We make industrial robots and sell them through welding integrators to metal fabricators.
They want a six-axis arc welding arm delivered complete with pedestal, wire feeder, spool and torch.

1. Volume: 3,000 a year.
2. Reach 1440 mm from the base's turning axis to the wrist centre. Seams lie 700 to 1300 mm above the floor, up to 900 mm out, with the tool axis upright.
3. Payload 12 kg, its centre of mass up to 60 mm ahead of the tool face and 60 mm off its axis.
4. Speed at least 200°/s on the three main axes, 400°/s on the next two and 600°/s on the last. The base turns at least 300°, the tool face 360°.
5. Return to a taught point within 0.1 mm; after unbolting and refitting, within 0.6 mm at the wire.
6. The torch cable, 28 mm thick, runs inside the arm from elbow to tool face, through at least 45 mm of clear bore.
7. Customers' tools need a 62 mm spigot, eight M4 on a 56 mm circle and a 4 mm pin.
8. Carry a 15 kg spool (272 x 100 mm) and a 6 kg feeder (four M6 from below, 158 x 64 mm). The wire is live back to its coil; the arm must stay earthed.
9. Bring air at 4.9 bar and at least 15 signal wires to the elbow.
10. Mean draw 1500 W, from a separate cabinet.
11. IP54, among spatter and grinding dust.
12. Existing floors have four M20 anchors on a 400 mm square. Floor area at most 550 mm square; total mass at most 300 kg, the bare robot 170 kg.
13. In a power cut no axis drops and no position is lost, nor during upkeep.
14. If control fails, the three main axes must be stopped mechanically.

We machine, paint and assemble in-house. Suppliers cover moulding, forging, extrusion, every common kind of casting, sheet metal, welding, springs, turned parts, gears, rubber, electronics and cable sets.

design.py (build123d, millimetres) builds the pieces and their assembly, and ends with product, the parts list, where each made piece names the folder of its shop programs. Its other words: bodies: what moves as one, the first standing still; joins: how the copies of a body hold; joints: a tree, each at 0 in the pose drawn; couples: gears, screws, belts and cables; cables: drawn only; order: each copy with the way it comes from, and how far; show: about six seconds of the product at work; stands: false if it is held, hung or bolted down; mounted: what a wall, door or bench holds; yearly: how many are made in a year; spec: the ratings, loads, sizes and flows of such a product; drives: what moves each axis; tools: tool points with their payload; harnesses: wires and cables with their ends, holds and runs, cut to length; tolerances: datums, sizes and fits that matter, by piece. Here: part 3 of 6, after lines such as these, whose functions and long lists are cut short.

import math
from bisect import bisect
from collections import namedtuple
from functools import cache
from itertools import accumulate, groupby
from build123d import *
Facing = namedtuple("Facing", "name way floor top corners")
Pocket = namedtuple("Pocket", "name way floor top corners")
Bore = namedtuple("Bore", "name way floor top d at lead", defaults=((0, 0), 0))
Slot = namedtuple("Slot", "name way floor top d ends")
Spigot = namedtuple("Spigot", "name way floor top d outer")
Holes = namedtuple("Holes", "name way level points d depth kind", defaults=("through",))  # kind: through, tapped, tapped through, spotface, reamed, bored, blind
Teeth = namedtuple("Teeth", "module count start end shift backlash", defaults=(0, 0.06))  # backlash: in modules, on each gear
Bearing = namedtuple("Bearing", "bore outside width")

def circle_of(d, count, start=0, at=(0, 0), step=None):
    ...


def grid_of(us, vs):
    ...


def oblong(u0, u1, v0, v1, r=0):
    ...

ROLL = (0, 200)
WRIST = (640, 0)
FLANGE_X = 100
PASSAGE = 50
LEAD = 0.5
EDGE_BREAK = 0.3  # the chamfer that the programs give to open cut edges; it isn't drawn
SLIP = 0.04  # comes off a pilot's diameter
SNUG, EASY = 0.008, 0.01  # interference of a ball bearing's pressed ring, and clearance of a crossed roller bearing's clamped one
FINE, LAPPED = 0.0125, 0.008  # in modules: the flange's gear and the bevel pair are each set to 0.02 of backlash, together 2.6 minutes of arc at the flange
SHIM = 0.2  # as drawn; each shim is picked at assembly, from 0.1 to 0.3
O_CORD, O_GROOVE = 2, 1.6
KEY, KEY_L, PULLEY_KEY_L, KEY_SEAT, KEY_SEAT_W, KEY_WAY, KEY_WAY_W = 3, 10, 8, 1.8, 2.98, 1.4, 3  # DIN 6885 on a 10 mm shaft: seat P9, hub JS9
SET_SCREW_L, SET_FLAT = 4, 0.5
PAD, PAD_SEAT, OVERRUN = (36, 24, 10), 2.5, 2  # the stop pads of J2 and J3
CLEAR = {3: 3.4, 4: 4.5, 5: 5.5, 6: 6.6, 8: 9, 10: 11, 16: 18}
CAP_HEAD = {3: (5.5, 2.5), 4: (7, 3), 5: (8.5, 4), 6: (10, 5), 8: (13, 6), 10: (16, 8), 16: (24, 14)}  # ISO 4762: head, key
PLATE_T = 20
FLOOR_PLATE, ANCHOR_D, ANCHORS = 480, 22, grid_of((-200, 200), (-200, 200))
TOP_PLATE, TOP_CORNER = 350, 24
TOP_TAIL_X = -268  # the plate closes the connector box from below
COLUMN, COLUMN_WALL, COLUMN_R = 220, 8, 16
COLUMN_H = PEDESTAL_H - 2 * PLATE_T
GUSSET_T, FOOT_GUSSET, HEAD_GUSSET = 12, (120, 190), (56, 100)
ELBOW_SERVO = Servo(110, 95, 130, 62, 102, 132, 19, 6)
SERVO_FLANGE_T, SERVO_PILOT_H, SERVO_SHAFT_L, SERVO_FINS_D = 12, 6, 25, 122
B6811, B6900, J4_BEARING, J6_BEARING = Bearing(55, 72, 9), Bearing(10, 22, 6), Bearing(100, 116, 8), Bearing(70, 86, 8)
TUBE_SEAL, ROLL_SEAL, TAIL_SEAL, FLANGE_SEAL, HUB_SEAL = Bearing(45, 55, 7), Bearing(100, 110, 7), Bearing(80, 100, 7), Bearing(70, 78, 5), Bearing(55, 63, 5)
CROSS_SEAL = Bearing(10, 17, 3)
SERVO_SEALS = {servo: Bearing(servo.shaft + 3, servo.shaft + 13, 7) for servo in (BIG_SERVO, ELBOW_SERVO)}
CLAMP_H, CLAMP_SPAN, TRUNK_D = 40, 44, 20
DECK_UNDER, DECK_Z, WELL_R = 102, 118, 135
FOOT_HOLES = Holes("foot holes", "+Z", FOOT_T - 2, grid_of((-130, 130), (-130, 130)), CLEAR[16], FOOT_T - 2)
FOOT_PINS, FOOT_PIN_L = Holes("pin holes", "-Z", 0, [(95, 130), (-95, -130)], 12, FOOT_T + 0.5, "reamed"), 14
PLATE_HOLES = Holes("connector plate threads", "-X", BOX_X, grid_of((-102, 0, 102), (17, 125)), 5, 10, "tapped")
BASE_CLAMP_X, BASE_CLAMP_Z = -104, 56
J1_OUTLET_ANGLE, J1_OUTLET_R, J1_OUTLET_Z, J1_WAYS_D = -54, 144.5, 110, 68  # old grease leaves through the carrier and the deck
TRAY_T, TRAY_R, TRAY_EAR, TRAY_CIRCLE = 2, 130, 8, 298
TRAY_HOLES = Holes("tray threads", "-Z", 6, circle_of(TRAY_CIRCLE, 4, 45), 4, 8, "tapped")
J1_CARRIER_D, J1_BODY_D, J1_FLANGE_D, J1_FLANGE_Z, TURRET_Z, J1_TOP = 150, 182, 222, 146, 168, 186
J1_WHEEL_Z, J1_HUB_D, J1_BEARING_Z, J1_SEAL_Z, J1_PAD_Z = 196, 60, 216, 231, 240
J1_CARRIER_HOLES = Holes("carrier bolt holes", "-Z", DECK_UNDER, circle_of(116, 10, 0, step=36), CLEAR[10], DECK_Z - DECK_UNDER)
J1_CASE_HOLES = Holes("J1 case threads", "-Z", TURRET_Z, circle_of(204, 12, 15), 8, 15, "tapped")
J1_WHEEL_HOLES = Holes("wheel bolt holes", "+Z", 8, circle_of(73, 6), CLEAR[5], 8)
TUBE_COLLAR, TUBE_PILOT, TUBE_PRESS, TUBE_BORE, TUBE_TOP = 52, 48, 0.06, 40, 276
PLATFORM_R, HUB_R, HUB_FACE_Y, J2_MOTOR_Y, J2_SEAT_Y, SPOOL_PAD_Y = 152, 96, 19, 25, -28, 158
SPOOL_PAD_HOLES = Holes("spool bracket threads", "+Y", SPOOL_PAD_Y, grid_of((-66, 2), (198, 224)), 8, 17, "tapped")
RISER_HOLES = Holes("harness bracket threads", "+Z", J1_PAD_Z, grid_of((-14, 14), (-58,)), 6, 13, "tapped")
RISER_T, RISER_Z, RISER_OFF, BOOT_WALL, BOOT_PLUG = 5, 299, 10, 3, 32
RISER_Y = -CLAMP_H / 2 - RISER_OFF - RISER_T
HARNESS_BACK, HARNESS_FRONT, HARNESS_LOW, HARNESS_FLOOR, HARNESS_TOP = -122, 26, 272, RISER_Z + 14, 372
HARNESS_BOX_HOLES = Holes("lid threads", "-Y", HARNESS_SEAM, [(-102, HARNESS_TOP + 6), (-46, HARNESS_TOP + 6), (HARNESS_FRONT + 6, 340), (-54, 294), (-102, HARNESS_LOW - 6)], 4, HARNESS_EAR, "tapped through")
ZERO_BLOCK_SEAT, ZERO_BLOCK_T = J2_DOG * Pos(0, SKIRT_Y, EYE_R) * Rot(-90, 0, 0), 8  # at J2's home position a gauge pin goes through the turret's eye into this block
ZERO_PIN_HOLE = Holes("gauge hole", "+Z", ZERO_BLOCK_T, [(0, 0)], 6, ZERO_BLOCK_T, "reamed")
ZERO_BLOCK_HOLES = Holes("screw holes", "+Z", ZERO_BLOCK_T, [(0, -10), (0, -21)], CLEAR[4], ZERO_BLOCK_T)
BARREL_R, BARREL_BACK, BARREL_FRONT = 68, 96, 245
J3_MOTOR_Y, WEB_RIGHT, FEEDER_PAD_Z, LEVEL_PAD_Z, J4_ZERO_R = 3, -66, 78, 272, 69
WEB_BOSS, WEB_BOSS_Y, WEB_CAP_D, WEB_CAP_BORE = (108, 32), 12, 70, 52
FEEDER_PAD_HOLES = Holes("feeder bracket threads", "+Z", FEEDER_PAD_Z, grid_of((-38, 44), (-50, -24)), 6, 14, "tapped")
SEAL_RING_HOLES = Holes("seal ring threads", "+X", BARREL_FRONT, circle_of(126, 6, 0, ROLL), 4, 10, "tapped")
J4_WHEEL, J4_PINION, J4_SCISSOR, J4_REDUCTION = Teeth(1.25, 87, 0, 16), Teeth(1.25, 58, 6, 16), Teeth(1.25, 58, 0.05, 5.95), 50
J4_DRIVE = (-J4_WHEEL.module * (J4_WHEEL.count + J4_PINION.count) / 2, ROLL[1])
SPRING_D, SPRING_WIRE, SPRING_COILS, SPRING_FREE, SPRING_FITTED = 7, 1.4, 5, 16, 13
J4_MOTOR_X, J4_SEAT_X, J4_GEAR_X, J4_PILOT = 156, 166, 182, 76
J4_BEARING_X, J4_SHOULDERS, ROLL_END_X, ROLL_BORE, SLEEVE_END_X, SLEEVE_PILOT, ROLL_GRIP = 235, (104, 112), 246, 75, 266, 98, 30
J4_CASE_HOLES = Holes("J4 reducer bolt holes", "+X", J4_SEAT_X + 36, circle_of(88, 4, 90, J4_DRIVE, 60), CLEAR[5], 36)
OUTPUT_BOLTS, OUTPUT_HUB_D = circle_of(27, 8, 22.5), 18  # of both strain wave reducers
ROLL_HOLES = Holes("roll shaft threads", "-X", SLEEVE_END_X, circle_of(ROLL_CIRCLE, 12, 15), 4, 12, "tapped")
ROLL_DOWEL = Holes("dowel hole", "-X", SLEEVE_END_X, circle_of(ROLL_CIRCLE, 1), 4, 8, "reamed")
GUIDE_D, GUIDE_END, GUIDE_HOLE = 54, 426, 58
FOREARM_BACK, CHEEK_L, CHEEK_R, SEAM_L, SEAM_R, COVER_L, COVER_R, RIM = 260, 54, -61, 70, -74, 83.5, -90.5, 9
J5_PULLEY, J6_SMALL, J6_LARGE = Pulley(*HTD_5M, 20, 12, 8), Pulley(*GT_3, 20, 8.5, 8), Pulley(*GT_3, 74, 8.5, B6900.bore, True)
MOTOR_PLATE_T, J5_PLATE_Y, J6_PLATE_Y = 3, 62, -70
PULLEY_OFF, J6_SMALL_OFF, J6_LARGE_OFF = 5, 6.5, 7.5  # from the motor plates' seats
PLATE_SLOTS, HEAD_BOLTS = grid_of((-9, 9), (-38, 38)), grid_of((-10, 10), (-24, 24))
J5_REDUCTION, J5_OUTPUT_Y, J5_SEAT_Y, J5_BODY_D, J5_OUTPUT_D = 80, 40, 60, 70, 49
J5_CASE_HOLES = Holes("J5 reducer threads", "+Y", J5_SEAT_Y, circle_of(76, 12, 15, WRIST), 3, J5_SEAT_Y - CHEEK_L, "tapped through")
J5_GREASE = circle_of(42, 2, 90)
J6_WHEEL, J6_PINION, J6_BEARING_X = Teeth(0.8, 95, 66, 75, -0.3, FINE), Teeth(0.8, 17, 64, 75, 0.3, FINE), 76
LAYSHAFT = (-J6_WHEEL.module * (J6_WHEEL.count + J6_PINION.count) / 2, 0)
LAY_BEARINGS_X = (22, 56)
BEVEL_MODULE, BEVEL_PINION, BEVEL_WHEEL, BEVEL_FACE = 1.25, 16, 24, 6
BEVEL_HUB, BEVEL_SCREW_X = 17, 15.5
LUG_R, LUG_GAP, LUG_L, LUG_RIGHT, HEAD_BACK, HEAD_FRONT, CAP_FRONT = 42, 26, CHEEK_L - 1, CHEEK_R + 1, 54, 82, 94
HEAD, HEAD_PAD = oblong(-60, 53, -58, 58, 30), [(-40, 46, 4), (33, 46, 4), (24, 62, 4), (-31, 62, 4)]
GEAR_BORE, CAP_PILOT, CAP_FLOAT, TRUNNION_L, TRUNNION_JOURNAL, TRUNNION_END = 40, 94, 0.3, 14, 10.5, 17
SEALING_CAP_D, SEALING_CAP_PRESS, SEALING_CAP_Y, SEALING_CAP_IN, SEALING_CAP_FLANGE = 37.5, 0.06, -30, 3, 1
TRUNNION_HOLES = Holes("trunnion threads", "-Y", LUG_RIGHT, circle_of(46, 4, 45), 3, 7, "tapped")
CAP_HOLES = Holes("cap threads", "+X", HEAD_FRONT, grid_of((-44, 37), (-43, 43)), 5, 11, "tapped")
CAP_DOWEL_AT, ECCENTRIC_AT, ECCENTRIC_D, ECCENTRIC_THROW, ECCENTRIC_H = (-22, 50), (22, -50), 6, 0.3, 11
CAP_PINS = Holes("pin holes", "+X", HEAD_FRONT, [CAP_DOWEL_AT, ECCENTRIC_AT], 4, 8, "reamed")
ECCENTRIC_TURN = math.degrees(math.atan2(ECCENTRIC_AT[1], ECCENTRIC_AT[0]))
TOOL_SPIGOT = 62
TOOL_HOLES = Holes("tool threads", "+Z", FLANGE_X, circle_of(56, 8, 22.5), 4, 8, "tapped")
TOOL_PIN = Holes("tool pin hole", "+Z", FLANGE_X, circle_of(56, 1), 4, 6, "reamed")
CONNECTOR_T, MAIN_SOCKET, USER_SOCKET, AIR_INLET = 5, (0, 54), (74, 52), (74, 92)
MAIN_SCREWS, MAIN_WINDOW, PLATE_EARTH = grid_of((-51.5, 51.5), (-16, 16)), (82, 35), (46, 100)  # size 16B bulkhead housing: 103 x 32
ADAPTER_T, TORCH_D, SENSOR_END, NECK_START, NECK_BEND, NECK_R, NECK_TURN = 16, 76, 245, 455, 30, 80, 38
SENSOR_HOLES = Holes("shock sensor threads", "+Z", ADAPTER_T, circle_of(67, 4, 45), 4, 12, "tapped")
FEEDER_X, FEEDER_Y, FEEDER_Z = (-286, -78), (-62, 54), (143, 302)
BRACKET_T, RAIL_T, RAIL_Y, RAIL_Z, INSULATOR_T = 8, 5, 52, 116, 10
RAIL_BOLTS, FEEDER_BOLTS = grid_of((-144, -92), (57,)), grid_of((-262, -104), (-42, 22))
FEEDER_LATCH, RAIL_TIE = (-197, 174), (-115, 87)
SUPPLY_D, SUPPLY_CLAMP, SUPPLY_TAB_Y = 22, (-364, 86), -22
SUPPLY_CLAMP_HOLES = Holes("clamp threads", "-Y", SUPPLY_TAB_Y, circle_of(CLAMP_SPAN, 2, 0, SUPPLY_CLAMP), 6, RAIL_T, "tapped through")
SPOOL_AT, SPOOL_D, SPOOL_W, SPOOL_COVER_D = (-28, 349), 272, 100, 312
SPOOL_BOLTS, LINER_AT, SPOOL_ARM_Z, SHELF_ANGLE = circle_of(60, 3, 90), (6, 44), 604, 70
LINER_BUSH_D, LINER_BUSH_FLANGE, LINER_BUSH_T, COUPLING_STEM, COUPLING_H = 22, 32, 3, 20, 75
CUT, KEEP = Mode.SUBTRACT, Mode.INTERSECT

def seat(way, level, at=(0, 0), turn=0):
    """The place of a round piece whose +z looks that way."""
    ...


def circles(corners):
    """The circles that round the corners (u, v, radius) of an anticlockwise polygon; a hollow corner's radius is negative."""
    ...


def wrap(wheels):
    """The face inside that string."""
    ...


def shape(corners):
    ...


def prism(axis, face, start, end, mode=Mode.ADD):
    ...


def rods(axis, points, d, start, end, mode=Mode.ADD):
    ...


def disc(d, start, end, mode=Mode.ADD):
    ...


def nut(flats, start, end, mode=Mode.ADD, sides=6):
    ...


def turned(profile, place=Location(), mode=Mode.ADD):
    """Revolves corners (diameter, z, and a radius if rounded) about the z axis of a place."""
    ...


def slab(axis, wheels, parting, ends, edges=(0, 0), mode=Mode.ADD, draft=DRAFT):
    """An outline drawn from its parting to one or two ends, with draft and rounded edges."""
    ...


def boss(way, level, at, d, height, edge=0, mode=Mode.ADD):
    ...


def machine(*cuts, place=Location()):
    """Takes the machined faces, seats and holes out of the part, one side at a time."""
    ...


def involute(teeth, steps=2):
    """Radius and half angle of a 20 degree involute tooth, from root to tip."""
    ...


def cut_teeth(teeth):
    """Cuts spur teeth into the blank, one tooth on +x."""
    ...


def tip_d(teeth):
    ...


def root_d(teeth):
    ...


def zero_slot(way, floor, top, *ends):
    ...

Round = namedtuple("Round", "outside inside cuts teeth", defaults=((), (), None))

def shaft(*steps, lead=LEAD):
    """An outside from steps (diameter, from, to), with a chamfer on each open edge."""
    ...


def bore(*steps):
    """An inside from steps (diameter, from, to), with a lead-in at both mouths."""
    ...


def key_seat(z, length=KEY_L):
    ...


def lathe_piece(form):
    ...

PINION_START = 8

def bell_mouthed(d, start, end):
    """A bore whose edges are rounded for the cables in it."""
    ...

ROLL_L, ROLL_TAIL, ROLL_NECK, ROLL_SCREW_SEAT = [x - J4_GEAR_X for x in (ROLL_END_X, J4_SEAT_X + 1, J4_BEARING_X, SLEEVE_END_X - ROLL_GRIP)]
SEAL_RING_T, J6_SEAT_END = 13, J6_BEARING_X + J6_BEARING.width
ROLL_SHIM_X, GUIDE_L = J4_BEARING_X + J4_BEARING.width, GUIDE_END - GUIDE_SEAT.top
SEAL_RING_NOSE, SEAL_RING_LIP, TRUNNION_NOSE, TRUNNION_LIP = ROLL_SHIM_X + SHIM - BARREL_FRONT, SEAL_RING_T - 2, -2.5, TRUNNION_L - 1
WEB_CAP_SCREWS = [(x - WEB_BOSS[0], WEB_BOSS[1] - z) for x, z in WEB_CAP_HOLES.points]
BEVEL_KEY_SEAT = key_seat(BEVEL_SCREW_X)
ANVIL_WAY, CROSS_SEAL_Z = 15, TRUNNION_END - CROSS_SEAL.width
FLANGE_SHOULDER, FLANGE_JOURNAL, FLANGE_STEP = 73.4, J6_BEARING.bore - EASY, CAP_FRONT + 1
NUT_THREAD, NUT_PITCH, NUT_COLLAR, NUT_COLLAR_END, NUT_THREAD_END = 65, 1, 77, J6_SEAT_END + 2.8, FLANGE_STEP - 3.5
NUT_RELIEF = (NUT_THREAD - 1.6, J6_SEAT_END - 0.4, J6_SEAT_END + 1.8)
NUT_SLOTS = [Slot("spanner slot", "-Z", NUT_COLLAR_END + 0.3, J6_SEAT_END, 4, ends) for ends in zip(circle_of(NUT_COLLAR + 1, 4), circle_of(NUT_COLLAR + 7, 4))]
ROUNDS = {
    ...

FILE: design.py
    "Roll shaft": Round(shaft((TAIL_SEAL.bore, ROLL_TAIL, 0), (tip_d(J4_WHEEL), 0, J4_WHEEL.end), (J4_SHOULDERS[0], J4_WHEEL.end, ROLL_NECK), (J4_BEARING.bore - EASY, ROLL_NECK, ROLL_L)),
                        [*bell_mouthed(ROLL_BORE, ROLL_TAIL, ROLL_L)[:4], *bore((ROLL_BORE, ROLL_TAIL, ROLL_L))[2:]],
                        [Holes("counterbores", "-Z", 0, ROLL_HOLES.points, 8, ROLL_SCREW_SEAT, "spotface"), Holes("bolt holes", "+Z", ROLL_L, ROLL_HOLES.points, CLEAR[4], ROLL_L - ROLL_SCREW_SEAT),
                         ROLL_DOWEL._replace(way="+Z", level=ROLL_L)], J4_WHEEL),
    "Seal sleeve": Round(shaft((J4_SHOULDERS[0], ROLL_SHIM_X + SHIM, ROLL_END_X + 2), (ROLL_SEAL.bore, ROLL_END_X + 2, FOREARM_BACK - 1), (SLEEVE_PILOT - SLIP, FOREARM_BACK - 1, SLEEVE_END_X)),
                         [*bore((J4_BEARING.bore, ROLL_SHIM_X + SHIM, ROLL_END_X), (ROLL_BORE, ROLL_END_X, SLEEVE_END_X))[:3], *bore((ROLL_BORE, ROLL_END_X, SLEEVE_END_X))[:2],
                          *bell_mouthed(ROLL_BORE, ROLL_END_X, SLEEVE_END_X)[4:]],
                         [Holes("bolt holes", "+Z", SLEEVE_END_X, ROLL_HOLES.points, CLEAR[4], SLEEVE_END_X - ROLL_END_X), ROLL_DOWEL._replace(way="+Z", depth=SLEEVE_END_X - ROLL_END_X + 0.5)]),
    "Guide tube": Round([(GUIDE_D - 0.8, 0), (GUIDE_D, 1.5), (GUIDE_D, GUIDE_L - 1.5), (GUIDE_D - 0.8, GUIDE_L)], bell_mouthed(PASSAGE, 0, GUIDE_L)),
    "Seal ring": Round(shaft((J4_BEARING.outside - SLIP, SEAL_RING_NOSE, 0), (2 * BARREL_R, 0, SEAL_RING_T)), bore((ROLL_SEAL.outside, SEAL_RING_NOSE, SEAL_RING_LIP), (ROLL_SEAL.bore + 2, SEAL_RING_LIP, SEAL_RING_T)),
                       [Holes("screw scallops", "+Z", SEAL_RING_T, [(u, v - ROLL[1]) for u, v in SEAL_RING_HOLES.points], 12, 6, "spotface"),
                        Holes("screw holes", "+Z", SEAL_RING_T - 6, [(u, v - ROLL[1]) for u, v in SEAL_RING_HOLES.points], CLEAR[4], SEAL_RING_T - 6)]),
    "Web cap": Round([(WEB_CAP_BORE - 1, -7), (WEB_CAP_BORE - 0.2, -6), (WEB_CAP_BORE - 0.2, 0), (WEB_CAP_D, 0), (WEB_CAP_D, 3), (WEB_CAP_D - 2, 5.5), (WEB_CAP_D - 8, 7)], (),
                     [Holes("screw scallops", "+Z", 7, WEB_CAP_SCREWS, 10, 4, "spotface"), Holes("screw holes", "+Z", 3, WEB_CAP_SCREWS, CLEAR[4], 3)]),
    "Trunnion": Round(shaft((GEAR_BORE - SLIP, TRUNNION_NOSE, 0), (B6811.bore + SNUG, 0, TRUNNION_JOURNAL), (59, TRUNNION_JOURNAL, TRUNNION_L), (26, TRUNNION_L, TRUNNION_END)),
                      bore((GEAR_BORE - 4, TRUNNION_NOSE, TRUNNION_LIP - 2 * B6900.width), (B6900.outside - SNUG, TRUNNION_LIP - 2 * B6900.width, TRUNNION_LIP),
                           (ANVIL_WAY, TRUNNION_LIP, CROSS_SEAL_Z), (CROSS_SEAL.outside, CROSS_SEAL_Z, TRUNNION_END)),
                      [Holes("counterbores", "+Z", TRUNNION_L, TRUNNION_HOLES.points, 6, TRUNNION_L - 6, "spotface"), Holes("screw holes", "+Z", 6, TRUNNION_HOLES.points, CLEAR[3], 6)]),
    "Sealing cap": Round([*shaft((SEALING_CAP_D + SEALING_CAP_PRESS, -SEALING_CAP_IN, 0), (GEAR_BORE - 0.2, 0, SEALING_CAP_FLANGE), lead=0.15)[:-2], (GEAR_BORE - 0.2, SEALING_CAP_FLANGE)], (),
                         [Holes("bevel wheel room", "+Z", SEALING_CAP_FLANGE, [(0, 0)], 32, 2.8, "spotface")]),
    "J6 pinion": Round(shaft((B6900.bore + SNUG, 8, LAY_BEARINGS_X[1] + B6900.width), (12, LAY_BEARINGS_X[1] + B6900.width, J6_PINION.start), (tip_d(J6_PINION), J6_PINION.start, J6_PINION.end), lead=0.3), (),
                       [Pocket("set screw flat", "-X", SET_SCREW_L - BEVEL_HUB / 2, -B6900.bore / 2, oblong(-9, 9, BEVEL_SCREW_X - 12, BEVEL_SCREW_X + 3, 4)), BEVEL_KEY_SEAT], J6_PINION),
    "Layshaft spacer": Round(shaft((B6900.outside - SLIP, LAY_BEARINGS_X[0] + B6900.width, LAY_BEARINGS_X[1])), bore((19, LAY_BEARINGS_X[0] + B6900.width, LAY_BEARINGS_X[1]))),
    "Tool flange": Round([*shaft((HUB_SEAL.bore, J6_WHEEL.start - 7.5, J6_WHEEL.start), (tip_d(J6_WHEEL), J6_WHEEL.start, J6_WHEEL.end)), (FLANGE_SHOULDER, J6_WHEEL.end), (FLANGE_SHOULDER, J6_BEARING_X),
                          (FLANGE_JOURNAL, J6_BEARING_X), *shaft((FLANGE_JOURNAL, J6_BEARING_X, NUT_RELIEF[1]), NUT_RELIEF, (NUT_THREAD, NUT_RELIEF[2], FLANGE_STEP), (TOOL_SPIGOT - SLIP, FLANGE_STEP, FLANGE_X))[2:]],
                         bore((PASSAGE, J6_WHEEL.start - 7.5, FLANGE_X)), [TOOL_HOLES, TOOL_PIN], J6_WHEEL),
    "Flange nut": Round(shaft((FLANGE_SHOULDER, J6_SEAT_END, J6_SEAT_END + 0.7), (NUT_COLLAR, J6_SEAT_END + 0.7, NUT_COLLAR_END), (FLANGE_SEAL.bore, NUT_COLLAR_END, FLANGE_STEP), lead=0.2),
                        bore((NUT_THREAD, J6_SEAT_END, NUT_THREAD_END), (NUT_THREAD + 0.4, NUT_THREAD_END, FLANGE_STEP)), NUT_SLOTS),
    "Torch adapter": Round(shaft((TORCH_D, -4, ADAPTER_T)), bore((TOOL_SPIGOT, -4, 0), (42, 0, ADAPTER_T)),
                           [Holes("counterbores", "+Z", ADAPTER_T, TOOL_HOLES.points, 8, ADAPTER_T - 9, "spotface"), Holes("screw holes", "+Z", 9, TOOL_HOLES.points, CLEAR[4], 9),
                            Holes("pin hole", "+Z", ADAPTER_T, TOOL_PIN.points, TOOL_PIN.d, ADAPTER_T + 0.5, "reamed"), SENSOR_HOLES,
                            zero_slot("-Z", 0, -4, (0, TORCH_D / 2 - 1.5), (0, TORCH_D / 2 + 4))]),
}


def pulley_d(pulley):
    return pulley.pitch * pulley.count / math.pi - 2 * pulley.line


def keyway(d, length):
    prism("Z", shape(oblong(0, d / 2 + KEY_WAY, -KEY_WAY_W / 2, KEY_WAY_W / 2)), 0, length, CUT)


PULLEY_FLANGE_T = 1.2


def pulley_form(pulley):
    """One flange each: the two pulleys of a belt face opposite ways. The set screw bears on the shaft's flat or key."""
    rim, at = pulley_d(pulley) / 2, [(0, pulley.width / 2)]
    thread = min(rim, pulley.bore / 2 + 7)
    holes = [Holes("key way in", "+X", rim, at, CLEAR[3], rim - thread, "spotface")] * (rim > thread) + [Holes("set screw thread", "+X", thread, at, 3, thread - pulley.bore / 2 + 0.5, "tapped through")]
    return Round([(math.ceil(2 * rim + 4), 0), (math.ceil(2 * rim + 4), PULLEY_FLANGE_T), (2 * rim, PULLEY_FLANGE_T), (2 * rim, pulley.width)], bore((pulley.bore, 0, pulley.width)), holes)


def first_groove(pulley):
    """The set screw's hole comes out in a groove that is as wide as it, or else through one tooth."""
    return 180 / pulley.count * (2 * pulley.root < 3)


def groove(pulley):
    """The circles of the groove on +x: a tip, the root and the other tip. Its flanks are their tangents."""
    rim, flank = pulley_d(pulley) / 2, math.radians(pulley.flank)
    root, tip = rim - pulley.deep + pulley.root, rim - pulley.tip
    turn = flank + math.asin((pulley.root + pulley.tip - root * math.sin(flank)) / tip)
    return [(tip * math.cos(turn), -tip * math.sin(turn), pulley.tip), (root, 0, -pulley.root), (tip * math.cos(turn), tip * math.sin(turn), pulley.tip)]

def pulley_piece(pulley):
    form, turns = pulley_form(pulley), [first_groove(pulley) + 360 * k / pulley.count for k in range(pulley.count)]
    flange, teeth = form.outside[0][0], wrap([(*tuple(Vector(u, v).rotate(Axis.Z, turn))[:2], r) for turn in turns for u, v, r in groove(pulley)])
    with BuildPart() as wheel:
        add(lathe_piece(form._replace(outside=[(flange, 0), (flange, pulley.width)])))
        prism("Z", Face(Wire.make_circle(flange), [teeth.outer_wire()]), PULLEY_FLANGE_T, pulley.width, CUT)
        if pulley.keyed:
            keyway(pulley.bore, pulley.width)
    return wheel.part


def make_j1_pinion():
    return lathe_piece(ROUNDS["J1 pinion"])


def make_j2_pinion():
    return lathe_piece(ROUNDS["J2 pinion"])


def make_j3_pinion():
    return lathe_piece(ROUNDS["J3 pinion"])


def make_j1_wheel():
    return lathe_piece(ROUNDS["J1 wheel"])


def make_cable_tube():
    return lathe_piece(ROUNDS["Cable tube"])


def make_j4_pinion():
    return lathe_piece(ROUNDS["J4 pinion"])


def make_roll_shaft():
    return lathe_piece(ROUNDS["Roll shaft"])


def make_j4_scissor_gear():
    return lathe_piece(ROUNDS["J4 scissor gear"])


def make_scissor_spring():  # its envelope, as fitted
    with BuildPart() as spring:
        turned(oblong(SPRING_D - 2 * SPRING_WIRE, SPRING_D, 0, SPRING_FITTED))
    return spring.part


def make_seal_sleeve():
    return lathe_piece(ROUNDS["Seal sleeve"])


def make_stop_pin():
    return lathe_piece(ROUNDS["Stop pin"])


def make_seal_ring():
    return lathe_piece(ROUNDS["Seal ring"])


def make_web_cap():
    return lathe_piece(ROUNDS["Web cap"])


def make_trunnion():
    return lathe_piece(ROUNDS["Trunnion"])


def make_sealing_cap():
    return lathe_piece(ROUNDS["Sealing cap"])


def make_j6_pinion():
    return lathe_piece(ROUNDS["J6 pinion"])


def make_layshaft_spacer():
    return lathe_piece(ROUNDS["Layshaft spacer"])


def make_tool_flange():
    return lathe_piece(ROUNDS["Tool flange"])


def make_flange_nut():
    return lathe_piece(ROUNDS["Flange nut"])


def make_torch_adapter():
    return lathe_piece(ROUNDS["Torch adapter"])


def make_j5_pulley():
    return pulley_piece(J5_PULLEY)


def make_j6_motor_pulley():
    return pulley_piece(J6_SMALL)


def make_j6_wrist_pulley():
    return pulley_piece(J6_LARGE)


def make_guide_tube():
    return lathe_piece(ROUNDS["Guide tube"])


CAP_SEAL_X, CAP_SCREW_X = CAP_FRONT - 1.5, HEAD_FRONT + 6
CAP_STOCK = 1.5
CAP_CUTS = [
    Facing("pilot end", "-X", J6_BEARING_X + 0.2, J6_BEARING_X - CAP_STOCK, oblong(-70, 70, -70, 70)),
    Spigot("pilot", "-X", HEAD_FRONT, J6_BEARING_X + 0.2, CAP_PILOT - CAP_FLOAT, 168),
    Bore("bearing seat", "-X", J6_SEAT_END + SHIM, J6_BEARING_X + 0.2, J6_BEARING.outside, lead=LEAD),
    Bore("nut room", "-X", J6_SEAT_END + 3.2, J6_SEAT_END, 81),
    Bore("seal seat", "-X", CAP_SEAL_X, J6_SEAT_END + 3.2, FLANGE_SEAL.outside, lead=LEAD),
    Holes("counterbores", "+X", CAP_FRONT, CAP_HOLES.points, 10, CAP_FRONT - CAP_SCREW_X, "spotface"),
    Holes("screw holes", "+X", CAP_SCREW_X, CAP_HOLES.points, CLEAR[5] + ECCENTRIC_THROW, CAP_SCREW_X - HEAD_FRONT),
    Holes("slot entry", "+X", CAP_FRONT, [ECCENTRIC_AT], ECCENTRIC_D - 0.5, CAP_FRONT - HEAD_FRONT + 0.5, "spotface"),
    Slot("eccentric slot", "+X", HEAD_FRONT - 0.5, CAP_FRONT, ECCENTRIC_D, circle_of(1.6, 2, ECCENTRIC_TURN, ECCENTRIC_AT)),
    CAP_PINS._replace(level=CAP_FRONT, points=[CAP_DOWEL_AT], depth=CAP_FRONT - HEAD_FRONT + 0.5), zero_slot("+X", CAP_FRONT - 3, CAP_FRONT, (0, 45), (0, 60))]


@cache
def wrist_cap_casting():
    with BuildPart() as cap:
        slab("X", circles(HEAD), HEAD_FRONT - CAP_STOCK, [CAP_FRONT], [3], draft=3)
        boss("-X", HEAD_FRONT, (0, 0), CAP_PILOT + 4, HEAD_FRONT - J6_BEARING_X + CAP_STOCK)
        boss("+X", J6_BEARING_X - CAP_STOCK, (0, 0), 73.5, 20, 0, CUT)
    return cap.part


def make_wrist_cap():
    with BuildPart() as cap:
        add(wrist_cap_casting())
        machine(*CAP_CUTS)
    return cap.part


# ======== Plate and sheet: outline, then holes as (diameter, places)
Flat = namedtuple("Flat", "thickness outline holes windows", defaults=((), ()))
HALF_TOP, TOP_FLAT = TOP_PLATE / 2, TOP_PLATE / 2 - TOP_CORNER
TOP_EDGE = [(HALF_TOP, TOP_FLAT, 4), (TOP_FLAT, HALF_TOP, 4), (-TOP_FLAT, HALF_TOP, 4), (-HALF_TOP, TOP_FLAT, 4), (TOP_TAIL_X, TOP_FLAT, 28)]
TOP_THREADS = Holes("foot threads", "+Z", PLATE_T, FOOT_HOLES.points, 16, PLATE_T, "tapped through")
TOP_JIG_HOLES = Holes("fixture holes", "+Z", PLATE_T, grid_of(*zip(*FOOT_PINS.points)), CLEAR[6], PLATE_T)  # under the robot's foot
FLOOR_JIG_HOLES = TOP_JIG_HOLES._replace(points=circle_of(180, 4, 45))  # inside the column
TOP_PINS = FOOT_PINS._replace(way="+Z", level=PLATE_T, d=10, depth=PLATE_T + 0.5)  # two of the fixture holes, opened for the pins' shanks
SOCKET_THREADS = Holes("socket threads", "+Z", CONNECTOR_T, [(MAIN_SOCKET[0] + u, MAIN_SOCKET[1] + v) for u, v in MAIN_SCREWS] + [PLATE_EARTH], 4, CONNECTOR_T, "tapped through")


def gusset(wide, high):
    return Flat(GUSSET_T, [(12, 0), (wide, 0), (wide, 14), (14, high), (0, high), (0, 12)])


TRAY_SIDE = [(u, side * v, r) for side in (-1, 1) for u, v, r in ((TRAY_R, TRAY_R * math.tan(math.pi / 8), 60), (TRAY_R, TRAY_EAR, 3), (TRAY_CIRCLE / 2 + TRAY_EAR, TRAY_EAR, 7))[::-side]]
FLATS = {
    "Floor plate": Flat(PLATE_T, oblong(-FLOOR_PLATE / 2, FLOOR_PLATE / 2, -FLOOR_PLATE / 2, FLOOR_PLATE / 2, 20), [(ANCHOR_D, ANCHORS), (120, [(0, 0)])]),
    "Top plate": Flat(PLATE_T, [*TOP_EDGE, *((x, -y, r) for x, y, r in TOP_EDGE[::-1])]),
    "Foot gusset": gusset(*FOOT_GUSSET),
    "Head gusset": gusset(*HEAD_GUSSET),
    "Connector plate": Flat(CONNECTOR_T, oblong(-112, 112, 8, 134, 8), [(CLEAR[5], PLATE_HOLES.points), (20.5, [USER_SOCKET, AIR_INLET])],
                            [oblong(*(at + side * size / 2 for at, size in zip(MAIN_SOCKET, MAIN_WINDOW) for side in (-1, 1)), 2)]),
    "Motor plate": Flat(MOTOR_PLATE_T, oblong(-18, 18, -44, 44, 4), [(14, [(0, 0)]), (CLEAR[3], HEAD_BOLTS)], [oblong(u - 4.5, u + 4.5, v - 2.25, v + 2.25, 2.2) for u, v in PLATE_SLOTS]),  # slots tension the belt
    "Zero block": Flat(ZERO_BLOCK_T, oblong(-8, 8, -27, 7, 2), []),
    "Coil tray": Flat(TRAY_T, [(*tuple(Vector(u, v).rotate(Axis.Z, turn))[:2], r) for turn in range(45, 360, 90) for u, v, r in TRAY_SIDE], [(CLEAR[4], TRAY_HOLES.points)],
                      [oblong(BASE_CLAMP_X - 12, BASE_CLAMP_X + 12, -54, 54, 8)]),  # the window is for the clamp's bolts and the earth screws
    "Feeder insulator": Flat(INSULATOR_T, oblong(FEEDER_X[0], FEEDER_X[1], -58, 40, 5), [(7.5, FEEDER_BOLTS)]),
}


def plate(flat, axis="Z", level=0):
    prism(axis, shape(flat.outline), level, level + flat.thickness)
    for d, points in flat.holes:
        rods(axis, points, d, level, level + flat.thickness, CUT)
    for window in flat.windows:
        prism(axis, shape(window), level, level + flat.thickness, CUT)


def flat_piece(name, *cuts):
    with BuildPart() as piece:
        plate(FLATS[name])
        machine(*cuts)
    return piece.part


def make_floor_plate():
    return flat_piece("Floor plate", FLOOR_JIG_HOLES)


def make_top_plate():
    return flat_piece("Top plate", TOP_THREADS, TOP_JIG_HOLES, TOP_PINS)


def make_foot_gusset():
    return flat_piece("Foot gusset")


def make_head_gusset():
    return flat_piece("Head gusset")


def make_connector_plate():
    return flat_piece("Connector plate", SOCKET_THREADS)


def make_motor_plate():
    return flat_piece("Motor plate")


def make_coil_tray():
    return flat_piece("Coil tray")


def make_zero_block():
    return flat_piece("Zero block", ZERO_PIN_HOLE, ZERO_BLOCK_HOLES)


def make_feeder_insulator():
    return flat_piece("Feeder insulator")


def make_column():
    with BuildPart() as column:
        with BuildSketch():
            RectangleRounded(COLUMN, COLUMN, COLUMN_R)
            RectangleRounded(COLUMN - 2 * COLUMN_WALL, COLUMN - 2 * COLUMN_WALL, COLUMN_R - COLUMN_WALL, mode=CUT)
        extrude(amount=COLUMN_H)
    return column.part


def bend_r(thickness):
    return thickness if thickness < 6 else 1.25 * thickness


def bend(axis, centre, thickness, angles, start, end, leg=0):
    """A bend about a centre, and the straight leg that follows it."""
    with BuildSketch() as side:
        with BuildLine():
            arc = CenterArc(centre, bend_r(thickness) + thickness / 2, angles[0], angles[1] - angles[0])
            if leg:
                Line(arc @ 1, arc @ 1 + (arc % 1) * leg)
        trace(line_width=thickness)
    prism(axis, side.sketch, start, end)


def break_edges(sheet, thickness):
    """Every cut edge of a bent sheet, on both its sides."""
    sides = sheet.faces().filter_by(lambda face: all(abs(edge.length - thickness) > 0.001 for edge in face.edges()))
    edges = [edge for face in sides for edge in face.edges()]
    chamfer([edge for edge in edges if edges.count(edge) == 1], EDGE_BREAK)


RISER_BOLTS = circle_of(CLAMP_SPAN, 2, 0, (0, RISER_Z))
RISER_FOOT = Flat(RISER_T, [(-24, -68, 4), (24, -68, 4), (24, RISER_Y - RISER_T), (-24, RISER_Y - RISER_T)], [(CLEAR[6], RISER_HOLES.points)])
RISER_LEG = Flat(RISER_T, [(24, J1_PAD_Z + 2 * RISER_T, 0), (24, RISER_Z - 30, 10), (40, RISER_Z - 12, 10), (40, 346, 8), (HARNESS_FRONT - 1, HARNESS_TOP + 1, 8), (-28, HARNESS_TOP + 1, 8), (-41, HARNESS_TOP + 14, 6),
                            (-110, HARNESS_TOP + 14, 6), (HARNESS_BACK - 1, HARNESS_TOP, 8), (HARNESS_BACK - 1, HARNESS_LOW, 8), (-110, HARNESS_LOW - 13, 6), (-92, HARNESS_LOW - 13, 6), (-60, HARNESS_LOW, 10),
                            (-24, HARNESS_LOW, 8), (-24, J1_PAD_Z + 2 * RISER_T, 0)], [(CLEAR[6], RISER_BOLTS), (CLEAR[4], HARNESS_BOX_HOLES.points)])


def make_harness_bracket():
    with BuildPart() as bracket:
        plate(RISER_FOOT, "Z", J1_PAD_Z)
        bend("X", (RISER_Y - RISER_T, J1_PAD_Z + 2 * RISER_T), RISER_T, (-90, 0), -24, 24)
        plate(RISER_LEG, "Y", RISER_Y)
    return bracket.part


BRACKET_R, TAB_Y = bend_r(BRACKET_T), RAIL_Y - RAIL_T - BRACKET_T
FOOT_BEND, RAIL_BEND_Y, RAIL_END, TAB_X = (TAB_Y - BRACKET_R, FEEDER_PAD_Z - BRACKET_R), RAIL_Y - 2 * RAIL_T, -404, (-160, -76)
RAIL_TAIL_Y, RAIL_TAIL, RAIL_TAIL_ANGLE, RAIL_SIDE_END = (-6, 34), 36, 20, -334
SUPPLY_TAB_X, SUPPLY_BEND_Y = (SUPPLY_CLAMP[0] - 31, SUPPLY_CLAMP[0] + 31), SUPPLY_TAB_Y + 2 * RAIL_T
SUPPLY_TAB = RAIL_Z - 2 * RAIL_T - SUPPLY_CLAMP[1] + 11
FEEDER_FOOT = Flat(BRACKET_T, [(TAB_X[0], -63, 5), (55, -63, 5), (55, 3, 5), (-40, 3, 20), (TAB_X[1], 24, 6), (TAB_X[1], FOOT_BEND[0]), (TAB_X[0], FOOT_BEND[0])], [(CLEAR[6], FEEDER_PAD_HOLES.points)])
FEEDER_FOOT_TAB = Flat(BRACKET_T, [(TAB_X[0], 44, 6), (TAB_X[1], 44, 6), (TAB_X[1], FOOT_BEND[1]), (TAB_X[0], FOOT_BEND[1])])
TAB_HOLES = Holes("rail bolt holes", "+Y", TAB_Y + BRACKET_T, RAIL_BOLTS, CLEAR[8], BRACKET_T)
RAIL_TOP = Flat(RAIL_T, [(RAIL_END, RAIL_TAIL_Y[0]), (SUPPLY_TAB_X[0], RAIL_TAIL_Y[0], 2), *((x, SUPPLY_BEND_Y) for x in SUPPLY_TAB_X), (SUPPLY_TAB_X[1], RAIL_TAIL_Y[0], 2), (SUPPLY_TAB_X[1] + 6, RAIL_TAIL_Y[0], 2),
                         (-300, -58, 10), (TAB_X[1], -58, 5), (TAB_X[1], RAIL_BEND_Y), (RAIL_SIDE_END, RAIL_BEND_Y), (RAIL_SIDE_END, RAIL_TAIL_Y[1], 2), (RAIL_END, RAIL_TAIL_Y[1])],
                [(CLEAR[6], FEEDER_BOLTS)], [oblong(x - 10, x + 10, 15, 22, 3.4) for x in (-322, -352)])
RAIL_SIDE = Flat(RAIL_T, [(RAIL_SIDE_END, 84, 8), (-184, 84, 8), (TAB_X[0], 44, 6), (TAB_X[1], 44, 6), (TAB_X[1], RAIL_Z - 2 * RAIL_T), (RAIL_SIDE_END, RAIL_Z - 2 * RAIL_T)],
                 [(CLEAR[8], RAIL_BOLTS), (CLEAR[6], circle_of(18, 2, -20, RAIL_TIE))])


def make_feeder_foot():
    with BuildPart() as foot:
        plate(FEEDER_FOOT, "Z", FEEDER_PAD_Z)
        bend("X", FOOT_BEND, BRACKET_T, (0, 90), *TAB_X)
        plate(FEEDER_FOOT_TAB, "Y", TAB_Y)
        machine(TAB_HOLES)
    return foot.part


def make_feeder_rail():
    with BuildPart() as rail:
        plate(RAIL_TOP, "Z", RAIL_Z - RAIL_T)
        bend("X", (RAIL_BEND_Y, RAIL_Z - 2 * RAIL_T), RAIL_T, (0, 90), RAIL_SIDE_END, TAB_X[1])
        plate(RAIL_SIDE, "Y", RAIL_Y - RAIL_T)
        bend("Y", (RAIL_END, RAIL_Z + RAIL_T), RAIL_T, (-90, -90 - RAIL_TAIL_ANGLE), *RAIL_TAIL_Y, RAIL_TAIL)
        bend("X", (SUPPLY_BEND_Y, RAIL_Z - 2 * RAIL_T), RAIL_T, (90, 180), *SUPPLY_TAB_X, SUPPLY_TAB)  # carries the clamp of the welding leads
        break_edges(rail, RAIL_T)
        machine(SUPPLY_CLAMP_HOLES)
    return rail.part


SPOOL_ARM_TOP, SPOOL_BEND = (-36, 50), (SPOOL_PAD_Y + BRACKET_T + BRACKET_R, SPOOL_ARM_Z - BRACKET_T - BRACKET_R)
HUB_BOLTS = [(SPOOL_AT[0] + u, SPOOL_AT[1] - v) for u, v in SPOOL_BOLTS]
SPOOL_ARM = Flat(BRACKET_T, [(-82, 184, 6), (18, 184, 6), (SPOOL_ARM_TOP[1], 570, 40), (SPOOL_ARM_TOP[1], SPOOL_BEND[1]), (SPOOL_ARM_TOP[0], SPOOL_BEND[1]), (SPOOL_ARM_TOP[0], 570, 40), (-48, 470, 40), (-82, 380, 40)],
                 [(CLEAR[8], SPOOL_PAD_HOLES.points), (CLEAR[6], HUB_BOLTS)])
SPOOL_SHELF = Flat(BRACKET_T, [(SPOOL_ARM_TOP[0], 0), (SPOOL_ARM_TOP[1], 0), (SPOOL_ARM_TOP[1], 80, 8), (SPOOL_ARM_TOP[0], 80, 8)], [(LINER_BUSH_D + 0.5, [LINER_AT])])
SHELF = Pos(0, *SPOOL_BEND) * Rot(90 - SHELF_ANGLE, 0, 0) * Pos(0, 0, BRACKET_R)


def make_spool_arm():
    with BuildPart() as shelf:
        plate(SPOOL_SHELF)
    with BuildPart() as arm:
        plate(SPOOL_ARM, "Y", SPOOL_PAD_Y)
        bend("X", SPOOL_BEND, BRACKET_T, (180 - SHELF_ANGLE, 180), *SPOOL_ARM_TOP)
        add(SHELF * shelf.part)
        break_edges(arm, BRACKET_T)
    return arm.part


# ======== Bought parts, drawn simply to their sizes
@cache
def cap_screw(d, length):  # ISO 4762
    with BuildPart() as screw:
        turned([(0, -length), (0.8 * d, -length), (d, 0.1 * d - length), (d, 0), (CAP_HEAD[d][0], 0), (CAP_HEAD[d][0], 0.9 * d), (CAP_HEAD[d][0] - 0.2 * d, d), (0, d)])
        nut(CAP_HEAD[d][1], 0.45 * d, d, CUT)
    return screw.part


@cache
def button_screw(d, length):  # ISO 7380
    with BuildPart() as screw:
        turned([(0, -length), (d, -length), (d, 0), (1.9 * d, 0), (1.9 * d, 0.1 * d), (1.5 * d, 0.38 * d), (0.8 * d, 0.55 * d), (0, 0.55 * d)])
        nut(0.63 * d, 0.2 * d, d, CUT)
    return screw.part


@cache
def ring(inside, outside, high):
    with BuildPart() as part:
        disc(outside, 0, high)
        if inside:
            disc(inside, 0, high, CUT)
    return part.part


def make_clamp_bolt():  # ISO 4017 M6x50: a spanner reaches it through the connector window
    with BuildPart() as bolt:
        turned([(0, -50), (4.8, -50), (6, -49.4), (6, 0), (0, 0)])
        nut(10, 0, 4)
    return bolt.part


@cache
def set_screw(d, length):  # ISO 4026
    with BuildPart() as screw:
        turned([(0, -length), (0.8 * d, -length), (d, 0.1 * d - length), (d, 0), (0, 0)])
        nut(d / 2, -d / 2, 0, CUT)
    return screw.part


def parallel_key(length):
    with BuildPart() as key:
        with BuildSketch():
            SlotOverall(length, KEY, rotation=90)
        extrude(amount=KEY)
    return key.part


def make_eccentric_pin():
    with BuildPart() as pin:
        disc(CAP_PINS.d - 0.02, 1 - CAP_PINS.depth, 0)
        rods("Z", [(ECCENTRIC_THROW, 0)], ECCENTRIC_D - 0.01, 0, ECCENTRIC_H)
        nut(2.5, ECCENTRIC_H - 3, ECCENTRIC_H, CUT)
    return pin.part


def foot_pin(diamond):
    d = FOOT_PINS.d
    with BuildPart() as pin:
        turned([(0, 0), (d - 0.015, 0), (d - 0.015, FOOT_PIN_L - 6), (d - 4, FOOT_PIN_L), (0, FOOT_PIN_L)])
        if diamond:
            prism("Z", shape([(0.4 * d, 0), (0, 0.8 * d), (-0.4 * d, 0), (0, -0.8 * d)]), 0, FOOT_PIN_L, KEEP)
        disc(TOP_PINS.d + 0.02, -FOOT_PIN_L, 0)
    return pin.part


def stop_pad(size, screwed):
    with BuildPart() as pad:
        with BuildSketch():
            RectangleRounded(*size[:2], 2)
        extrude(amount=size[2])
        if screwed:
            disc(CLEAR[5], 0, PAD_SEAT, CUT)
            disc(10.5, PAD_SEAT, size[2], CUT)
    return pad.part


def make_rail_nut():  # ISO 7040 M8
    with BuildPart() as part:
        nut(13, 0, 6.8)
        turned([(0, 6.8), (12.2, 6.8), (12.2, 8.3), (10.4, 9.2), (0, 9.2)])
        disc(8, 0, 9.2, CUT)
    return part.part


@cache
def o_ring(inside, cord=O_CORD):
    with BuildPart() as seal:
        Torus((inside + cord) / 2, cord / 2)
    return seal.part


def groove_d(pilot):
    return round(pilot - 2 * O_GROOVE)


def o_groove(pilot, z):
    turned(oblong(groove_d(pilot), pilot + 1, z - 1.4, z + 1.4), mode=CUT)


def lip_seal(size):
    with BuildPart() as seal:
        d, outside, w = size
        turned([(d + 1, 0), (outside, 0), (outside, w), (outside - 2.4, w), (outside - 2.4, 1.5), (d + 3, 1.5), (d + 3, w - 0.5), (d, w - 1), (d, w - 2)])
    return seal.part


def race(size):
    return size.bore + 0.32 * (size.outside - size.bore)


@cache
def inner_ring(size):
    with BuildPart() as part:
        row = [(race(size), size.width / 2 - 1.5), (race(size) + 3, size.width / 2), (race(size), size.width / 2 + 1.5)] * (size.bore > 25)
        turned([(size.bore, 0), (race(size), 0), *row, (race(size), size.width), (size.bore, size.width)])
    return part.part


@cache
def outer_ring(size):
    with BuildPart() as part:
        d, land, w = race(size) + 0.06, size.outside - 0.32 * (size.outside - size.bore), size.width
        row = [(d, w / 2 + 1.5), (d + 3, w / 2), (d, w / 2 - 1.5)] * (size.bore > 25)
        turned([(d, 0.3), (land, 0.3), (land, 0), (size.outside, 0), (size.outside, w), (land, w), (land, w - 0.3), (d, w - 0.3), *row])
    return part.part


def servo_sockets(servo):
    """Mouths of the power and encoder sockets, which look along -x: (x, z, diameter)."""
    return [(-servo.side / 2 - 8, servo.stator - 22, 17), (-servo.side / 2 - 8, servo.brake - 16, 12)]


def servo_case(servo):
    side, waist = servo.side, servo.side - 10
    with BuildPart() as case:
        prism("Z", shape(oblong(-side / 2, side / 2, -side / 2, side / 2, 12)), 0, SERVO_FLANGE_T)
        disc(servo.pilot - SLIP, -SERVO_PILOT_H, 0)
        o_groove(servo.pilot, -SERVO_PILOT_H / 2)
        nut(waist, SERVO_FLANGE_T, servo.stator, sides=8)
        turned([(0, servo.stator), (SERVO_FINS_D - 14, servo.stator), (SERVO_FINS_D - 14, servo.brake, 5), (0, servo.brake)])
        with BuildSketch(Plane.XY.offset(servo.stator)):  # brake fins
            with PolarLocations(SERVO_FINS_D / 2 - 4, 32, 360 / 64):
                Rectangle(8, 4)
        extrude(amount=servo.brake - servo.stator - 14)
        slab("Z", circles([(*p, 8) for p in circle_of(86, 8, 22.5)]), servo.brake, [servo.length], [5], draft=4)  # encoder cap
        rods("Z", circle_of(98, 4, 45), 8, servo.brake - 4, servo.brake + 4)
        prism("Z", shape(oblong(-19, 19, -10, 10, 2)), servo.length, servo.length + 0.5)  # rating plate
        rods("Z", circle_of(58, 4, 45), 6, servo.length - 2.5, servo.length, CUT)  # the cap's sunk screws
        prism("Y", shape(oblong(-13, 13, servo.stator - 24, servo.stator - 2, 2)), -waist / 2 - 2, -waist / 2)  # terminal lid and its screw
        rods("Y", [(0, servo.stator - 13)], 7, -waist / 2 - 4, -waist / 2)
        for x, z, d in servo_sockets(servo):
            prism("X", shape(oblong(-14, 14, z - 13, z + 13, 3)), x + 4, -40)
            rods("X", [(0, z)], d + 4, x, x + 4)
            rods("X", [(0, z)], d, x, x + 10, CUT)
            rods("X", [(0, z)], d - 4, x, x + 10)
        rods("Z", circle_of(servo.circle, 4, 45), 17, SERVO_FLANGE_T, servo.length, CUT)
        rods("Z", circle_of(servo.circle, 4, 45), CLEAR[8], 0, SERVO_FLANGE_T, CUT)
        turned(rotor_profile(servo.shaft + 3.1, 0.56 * side + 1, SERVO_FLANGE_T + 3.9, servo.stator + 0.1, -SERVO_PILOT_H, servo.brake + 11), mode=CUT)
        disc(SERVO_SEALS[servo].outside, -SERVO_PILOT_H, SERVO_SEALS[servo].width - SERVO_PILOT_H, CUT)
    return case.part


def make_motor_tie_plate():  # for cable ties, screwed to the brake beside the sockets
    level = ELBOW_SERVO.brake
    with BuildPart() as tab:
        prism("Z", shape([(-60, -32, 2), (-30, -28, 2), (-42, 14, 2), (-64, 10, 2)]), level, level + 1.5)
        disc(87, level, level + 1.5, CUT)
        turned([(0, 0), (9, 0), (9, 3, 1.5), (0, 3)], Pos(-51, -3, level + 1.5))
    return tab.part


def rotor_profile(journal, core, start, end, nose, tail):
    return [(0, nose), (journal, nose), (journal, start), (core, start), (core, end), (journal, end), (journal, tail), (0, tail)]


@cache
def servo_rotor(servo):
    with BuildPart() as rotor:
        turned(rotor_profile(servo.shaft + 3, 0.56 * servo.side, SERVO_FLANGE_T + 4, servo.stator, -SERVO_PILOT_H, servo.brake + 10))
        disc(servo.shaft - 0.02, -SERVO_SHAFT_L, 0)
        prism("X", shape(oblong(0.01 - servo.key / 2, servo.key / 2 - 0.01, 1 - SERVO_SHAFT_L, -PINION_START - 1, 2.9)), 0, servo.shaft / 2 + 2.5)  # DIN 6885 key
        disc(5, -SERVO_SHAFT_L, 16 - SERVO_SHAFT_L, CUT)
    return rotor.part


def cranks(rv):
    return circle_of(rv.sun.module * (rv.sun.count + rv.planet.count), rv.planets)


def about(holes, centre):
    return [(u - centre[0], v - centre[1]) for u, v in holes.points]


def cycloid_case(rv, holes, centre):
    room = math.floor(2 * cranks(rv)[0][0] + tip_d(rv.planet) + 3)
    with BuildPart() as case:
        turned([*shaft((rv.body - SLIP, -rv.spigot, 0), (rv.flange, 0, rv.flange_t), (rv.body - 1, rv.flange_t, rv.case_end)),
                (rv.carrier + 12, rv.case_end), (rv.carrier + 12, rv.case_end - 8), (rv.carrier + 6, rv.case_end - 8), (rv.carrier + 6, rv.planet.end), (room, rv.planet.end), (room, -rv.spigot)])
        o_groove(rv.body, -rv.spigot / 2)
        rods("Z", about(holes, centre), CLEAR[holes.d], 0, rv.flange_t, CUT)
    return case.part


def cycloid_carrier(rv, holes, dowel, centre, thread):
    with BuildPart() as carrier:
        turned([*shaft((rv.carrier + 5.9, rv.planet.end + 0.5, rv.case_end - 9), (rv.carrier - SLIP, rv.case_end - 9, rv.face)), (rv.way, rv.face), (rv.way, rv.planet.end + 0.5)])
        rods("Z", cranks(rv), 16.06, rv.planet.end, rv.face - 20, CUT)
        rods("Z", about(holes, centre), thread, rv.face - 2 * thread, rv.face, CUT)
        (x, y), = about(dowel, centre)
        prism("Z", wrap([(x + slot, y, dowel.d / 2 + 0.02) for slot in (-0.5, 0.5)]), rv.face - 9, rv.face, CUT)
    return carrier.part


def cycloid_crank(rv):
    with BuildPart() as crank:
        disc(tip_d(rv.planet), rv.planet.start, rv.planet.end)
        cut_teeth(rv.planet)
        disc(root_d(rv.planet) - 12, rv.planet.start, rv.planet.start + 1.5, CUT)
        disc(16, rv.planet.start - 1, rv.face - 20.1)
    return crank.part


def make_j1_case():
    with BuildPart() as case:
        turned([*shaft((J1_BODY_D - 1, DECK_Z + 8, J1_FLANGE_Z), (J1_FLANGE_D, J1_FLANGE_Z, TURRET_Z), (J1_BODY_D - SLIP, TURRET_Z, J1_TOP)), (166, J1_TOP), (166, DECK_Z + 8)])
        o_groove(J1_BODY_D, (TURRET_Z + J1_TOP) / 2)
        rods("Z", J1_CASE_HOLES.points, CLEAR[8], J1_FLANGE_Z, TURRET_Z, CUT)
    return case.part


def make_j1_carrier():
    with BuildPart() as carrier:
        turned([*shaft((J1_CARRIER_D - SLIP, DECK_Z, DECK_Z + 18), (165.9, DECK_Z + 18, J1_TOP - 2)), (J1_HUB_D + 0.06, J1_TOP - 2), (J1_HUB_D + 0.06, 159.9), (TUBE_PILOT, 159.9), (TUBE_PILOT, DECK_Z)])
        rods("Z", J1_CARRIER_HOLES.points, 10, DECK_Z, DECK_Z + 18, CUT)
        rods("Z", circle_of(J1_WAYS_D, 3), 6, DECK_Z, J1_TOP, CUT)  # the grease's ways through the cycloid stage
    return carrier.part


def make_j1_centre_gear():
    with BuildPart() as gear:
        top = J1_BEARING_Z + B6811.width
        turned([*shaft((J1_HUB_D, 160, J1_WHEEL_Z - 9), (84, J1_WHEEL_Z - 9, J1_WHEEL_Z), (J1_HUB_D - SLIP, J1_WHEEL_Z, J1_BEARING_Z), (B6811.bore, J1_BEARING_Z, top)), (TUBE_PILOT, top), (TUBE_PILOT, 160)])
        rods("Z", J1_WHEEL_HOLES.points, 5, J1_WHEEL_Z - 9, J1_WHEEL_Z, CUT)
    return gear.part


# The J4 drive is drawn along +z from the reducer's seat
J4_FLANGE_T, J4_MOTOR_L, J4_MOTOR_BOLTS, J4_SOCKETS, J4_RING_Z = J4_SEAT_X - J4_MOTOR_X, 96, circle_of(70, 4, 45), (-66, -88), 6
J4_SHAFT_D, J4_HUB_D, J4_HUB_SCREW = 14, 22, (0, -3.5)  # the wave generator slips onto the motor's shaft, and a set screw bears on the flat
J4_MOTOR_NOSE, J4_MOTOR_SEAL = 3 - J4_FLANGE_T, Bearing(J4_SHAFT_D, 24, 7)
WRIST_PLUGS = {"power": ("Micro-Fit 2x3", 5.2, 3.7), "encoder": ("Nano-Fit 2x4", 5.8, 3.5)}  # neither enters the other's socket; half its length and width


def make_j4_case():
    with BuildPart() as case:
        disc(101, -J4_FLANGE_T, 0)
        prism("Z", shape(oblong(39, 60, -60, 60)), -J4_FLANGE_T, 0, CUT)
        disc(J4_PILOT - SLIP, 0, 13)
        o_groove(J4_PILOT, J4_RING_Z)
        disc(50, -J4_FLANGE_T, 13, CUT)
        rods("Z", about(J4_CASE_HOLES, J4_DRIVE), 5, -J4_FLANGE_T, 0, CUT)
        rods("Z", J4_MOTOR_BOLTS, 4, -J4_FLANGE_T, -1, CUT)
    return case.part


def wave_output(d, face, back, dowels=()):
    with BuildPart() as output:
        disc(d, back, face)
        disc(OUTPUT_HUB_D - SLIP, face, face + math.copysign(4, face - back))
        rods("Z", OUTPUT_BOLTS, 4, face, face + math.copysign(10, back - face), CUT)
        for x, y in dowels:
            prism("Z", wrap([(x + slot, y, 2.005) for slot in (-0.3, 0.3)]), face, face + math.copysign(5, back - face), CUT)
    return output.part


def make_j4_wave_generator():
    with BuildPart() as cam:
        disc(48, -6, 3.5)
        disc(J4_SHAFT_D, -6, 3.5, CUT)
        rods("X", [J4_HUB_SCREW], 3, 0, J4_HUB_D / 2, CUT)
        rods("X", [J4_HUB_SCREW], CLEAR[3], J4_HUB_D / 2, 24, CUT)
    return cam.part


def flatted(d, start, end, flat):
    """A shaft with a flat on +x, from there to its end."""
    disc(d, start, end)
    prism("Z", shape(oblong(d / 2 - SET_FLAT, d / 2 + 0.1, -d / 2, d / 2)), flat, end, CUT)

def make_j4_motor():
    with BuildPart() as case:
        prism("Z", shape(oblong(-30, 30, -30, 30, 5)), -J4_FLANGE_T - J4_MOTOR_L, -J4_FLANGE_T)
        disc(50 - SLIP, -J4_FLANGE_T, J4_MOTOR_NOSE)
        rods("Z", circle_of(78, 4, 45), 18, -J4_FLANGE_T - J4_MOTOR_L, -J4_FLANGE_T - 6, CUT)
        rods("Z", J4_MOTOR_BOLTS, CLEAR[4], -J4_FLANGE_T - 6, 0, CUT)
        for z, (_, long, wide) in zip(J4_SOCKETS, WRIST_PLUGS.values()):
            prism("X", shape(oblong(-7, 7, z - 5, z + 5)), -37, -29)
            prism("X", shape(oblong(-long, long, z - wide, z + wide)), -37, -31, CUT)
        turned(rotor_profile(14.1, 31, -64.1, -19.9, -97, 0), mode=CUT)
        disc(J4_MOTOR_SEAL.outside, J4_MOTOR_NOSE - J4_MOTOR_SEAL.width, J4_MOTOR_NOSE, CUT)
    return case.part


def make_j4_rotor():
    with BuildPart() as rotor:
        flatted(J4_SHAFT_D - 0.02, -96, 3, -6.5)
        disc(30, -64, -20)
    return rotor.part


def make_j5_case():
    with BuildPart() as case:
        turned([*shaft((J5_BODY_D - SLIP, J5_OUTPUT_Y + 4 - J5_SEAT_Y, 0), (82, 0, 4), (60, 4, 6)), (8.06, 6), (8.06, 2.1), (J5_OUTPUT_D + 0.04, 2.1), (J5_OUTPUT_D + 0.04, J5_OUTPUT_Y + 4 - J5_SEAT_Y)])
        rods("Z", about(J5_CASE_HOLES, WRIST), CLEAR[3], 0, 4, CUT)
        rods("Z", J5_GREASE, 5, 2, 6, CUT)
    return case.part


def make_j5_wave_generator():
    with BuildPart() as cam:
        flatted(J5_PULLEY.bore - 0.02, 0, J5_PLATE_Y + PULLEY_OFF + J5_PULLEY.width - J5_SEAT_Y, 6.5)
        disc(48, -7.5, 1)
        disc(30, 1, 2)
    return cam.part


# A wrist gearmotor has its output along +z from the motor plate, and its motor along -x
GEARMOTOR_AXIS, GEARMOTOR_SOCKET_X, GEARMOTOR_SOCKETS = -12, -34, (-4, -21)


def gearmotor_case(hand):
    with BuildPart() as case:
        prism("X", shape(oblong(-20, 20, GEARMOTOR_AXIS - 20, GEARMOTOR_AXIS + 20, 6)), -122, -22)
        prism("Y", shape([(-22, -26), (11, -26, 6), (11, 0), (-22, 0)]), -18, 18)
        prism("Z", shape(oblong(-16, 16, -28, 28, 3)), -6, 0)
        disc(13.8, 0, MOTOR_PLATE_T)
        rods("Z", HEAD_BOLTS, 3, -6, 0, CUT)
        for z, (_, long, wide) in zip(GEARMOTOR_SOCKETS, WRIST_PLUGS.values()):
            prism("X", shape(oblong(hand * 25 - 6, hand * 25 + 6, z - 7, z + 7)), GEARMOTOR_SOCKET_X, GEARMOTOR_SOCKET_X + 12)
            prism("X", shape(oblong(hand * 26 - wide, hand * 26 + wide, z - long, z + long)), GEARMOTOR_SOCKET_X, GEARMOTOR_SOCKET_X + 6, CUT)
        turned(rotor_profile(8.06, 21, -80.1, -29.9, -113, 0), seat("+X", 0, (0, GEARMOTOR_AXIS)), CUT)
        turned(rotor_profile(8.06, 17, -21.1, -16.9, -24, MOTOR_PLATE_T), mode=CUT)
    return case.part


def make_wrist_rotor():
    with BuildPart() as rotor:
        turned(rotor_profile(8, 20, -80, -30, -112, -4.5), seat("+X", 0, (0, GEARMOTOR_AXIS)))
    return rotor.part


def make_gearmotor_shaft():
    with BuildPart() as output:
        flatted(J5_PULLEY.bore - 0.02, -23.5, J6_SMALL_OFF + J6_SMALL.width, PULLEY_OFF - 0.5)
        disc(16, -21, -17)
    return output.part


def bevel_teeth(count, mate):
    """Straight bevel teeth with their apex at the origin, one tooth on +x."""
    cone, reach = math.atan2(count, mate), BEVEL_MODULE * math.hypot(count, mate) / 2
    pitch, toe = reach * math.tan(cone), 1 - BEVEL_FACE / reach
    heel = lambda r: (r * math.cos(cone), reach * math.cos(cone) - (r - pitch) * math.sin(cone))
    side = involute(Teeth(BEVEL_MODULE, count / math.cos(cone), 0, BEVEL_FACE, backlash=LAPPED), steps=3)
    tooth = [(r, -a) for r, a in side] + side[::-1]
    rays = [(heel(r)[0] / heel(r)[1], k * math.tau / count + a / math.cos(cone)) for k in range(count) for r, a in tooth]
    (root_r, root_z), (tip_r, tip_z) = heel(side[0][0]), heel(side[-1][0])
    loft([Face(Wire.make_polygon([(z * s * math.cos(t), z * s * math.sin(t), z) for s, t in rays])) for z in (toe * tip_z - 0.1, root_z + 0.1)], ruled=True)
    turned([(0, toe * root_z), (2 * toe * root_r - 0.2, toe * root_z), (2 * toe * tip_r + 0.3, toe * tip_z), (2 * tip_r + 0.3, tip_z), (2 * root_r - 0.2, root_z), (0, root_z)], mode=KEEP)
    return root_z


CROSS_BEARINGS_Y = [LUG_RIGHT - TRUNNION_LIP + k * B6900.width for k in (1, 2)]
CROSS_SHOULDER, CROSS_END = LAYSHAFT[0] - CROSS_BEARINGS_Y[1] - SHIM, LAYSHAFT[0] - J6_PLATE_Y + J6_LARGE_OFF + J6_LARGE.width
CROSS_KEY_SEAT = key_seat(CROSS_END - J6_LARGE.width / 2, PULLEY_KEY_L)


def make_bevel_pinion():
    with BuildPart() as pinion:
        back = bevel_teeth(BEVEL_PINION, BEVEL_WHEEL)
        disc(B6900.bore, back - 0.1, CROSS_END + 0.5)
        disc(13, back - 0.1, CROSS_SHOULDER)
        machine(CROSS_KEY_SEAT)
    return pinion.part
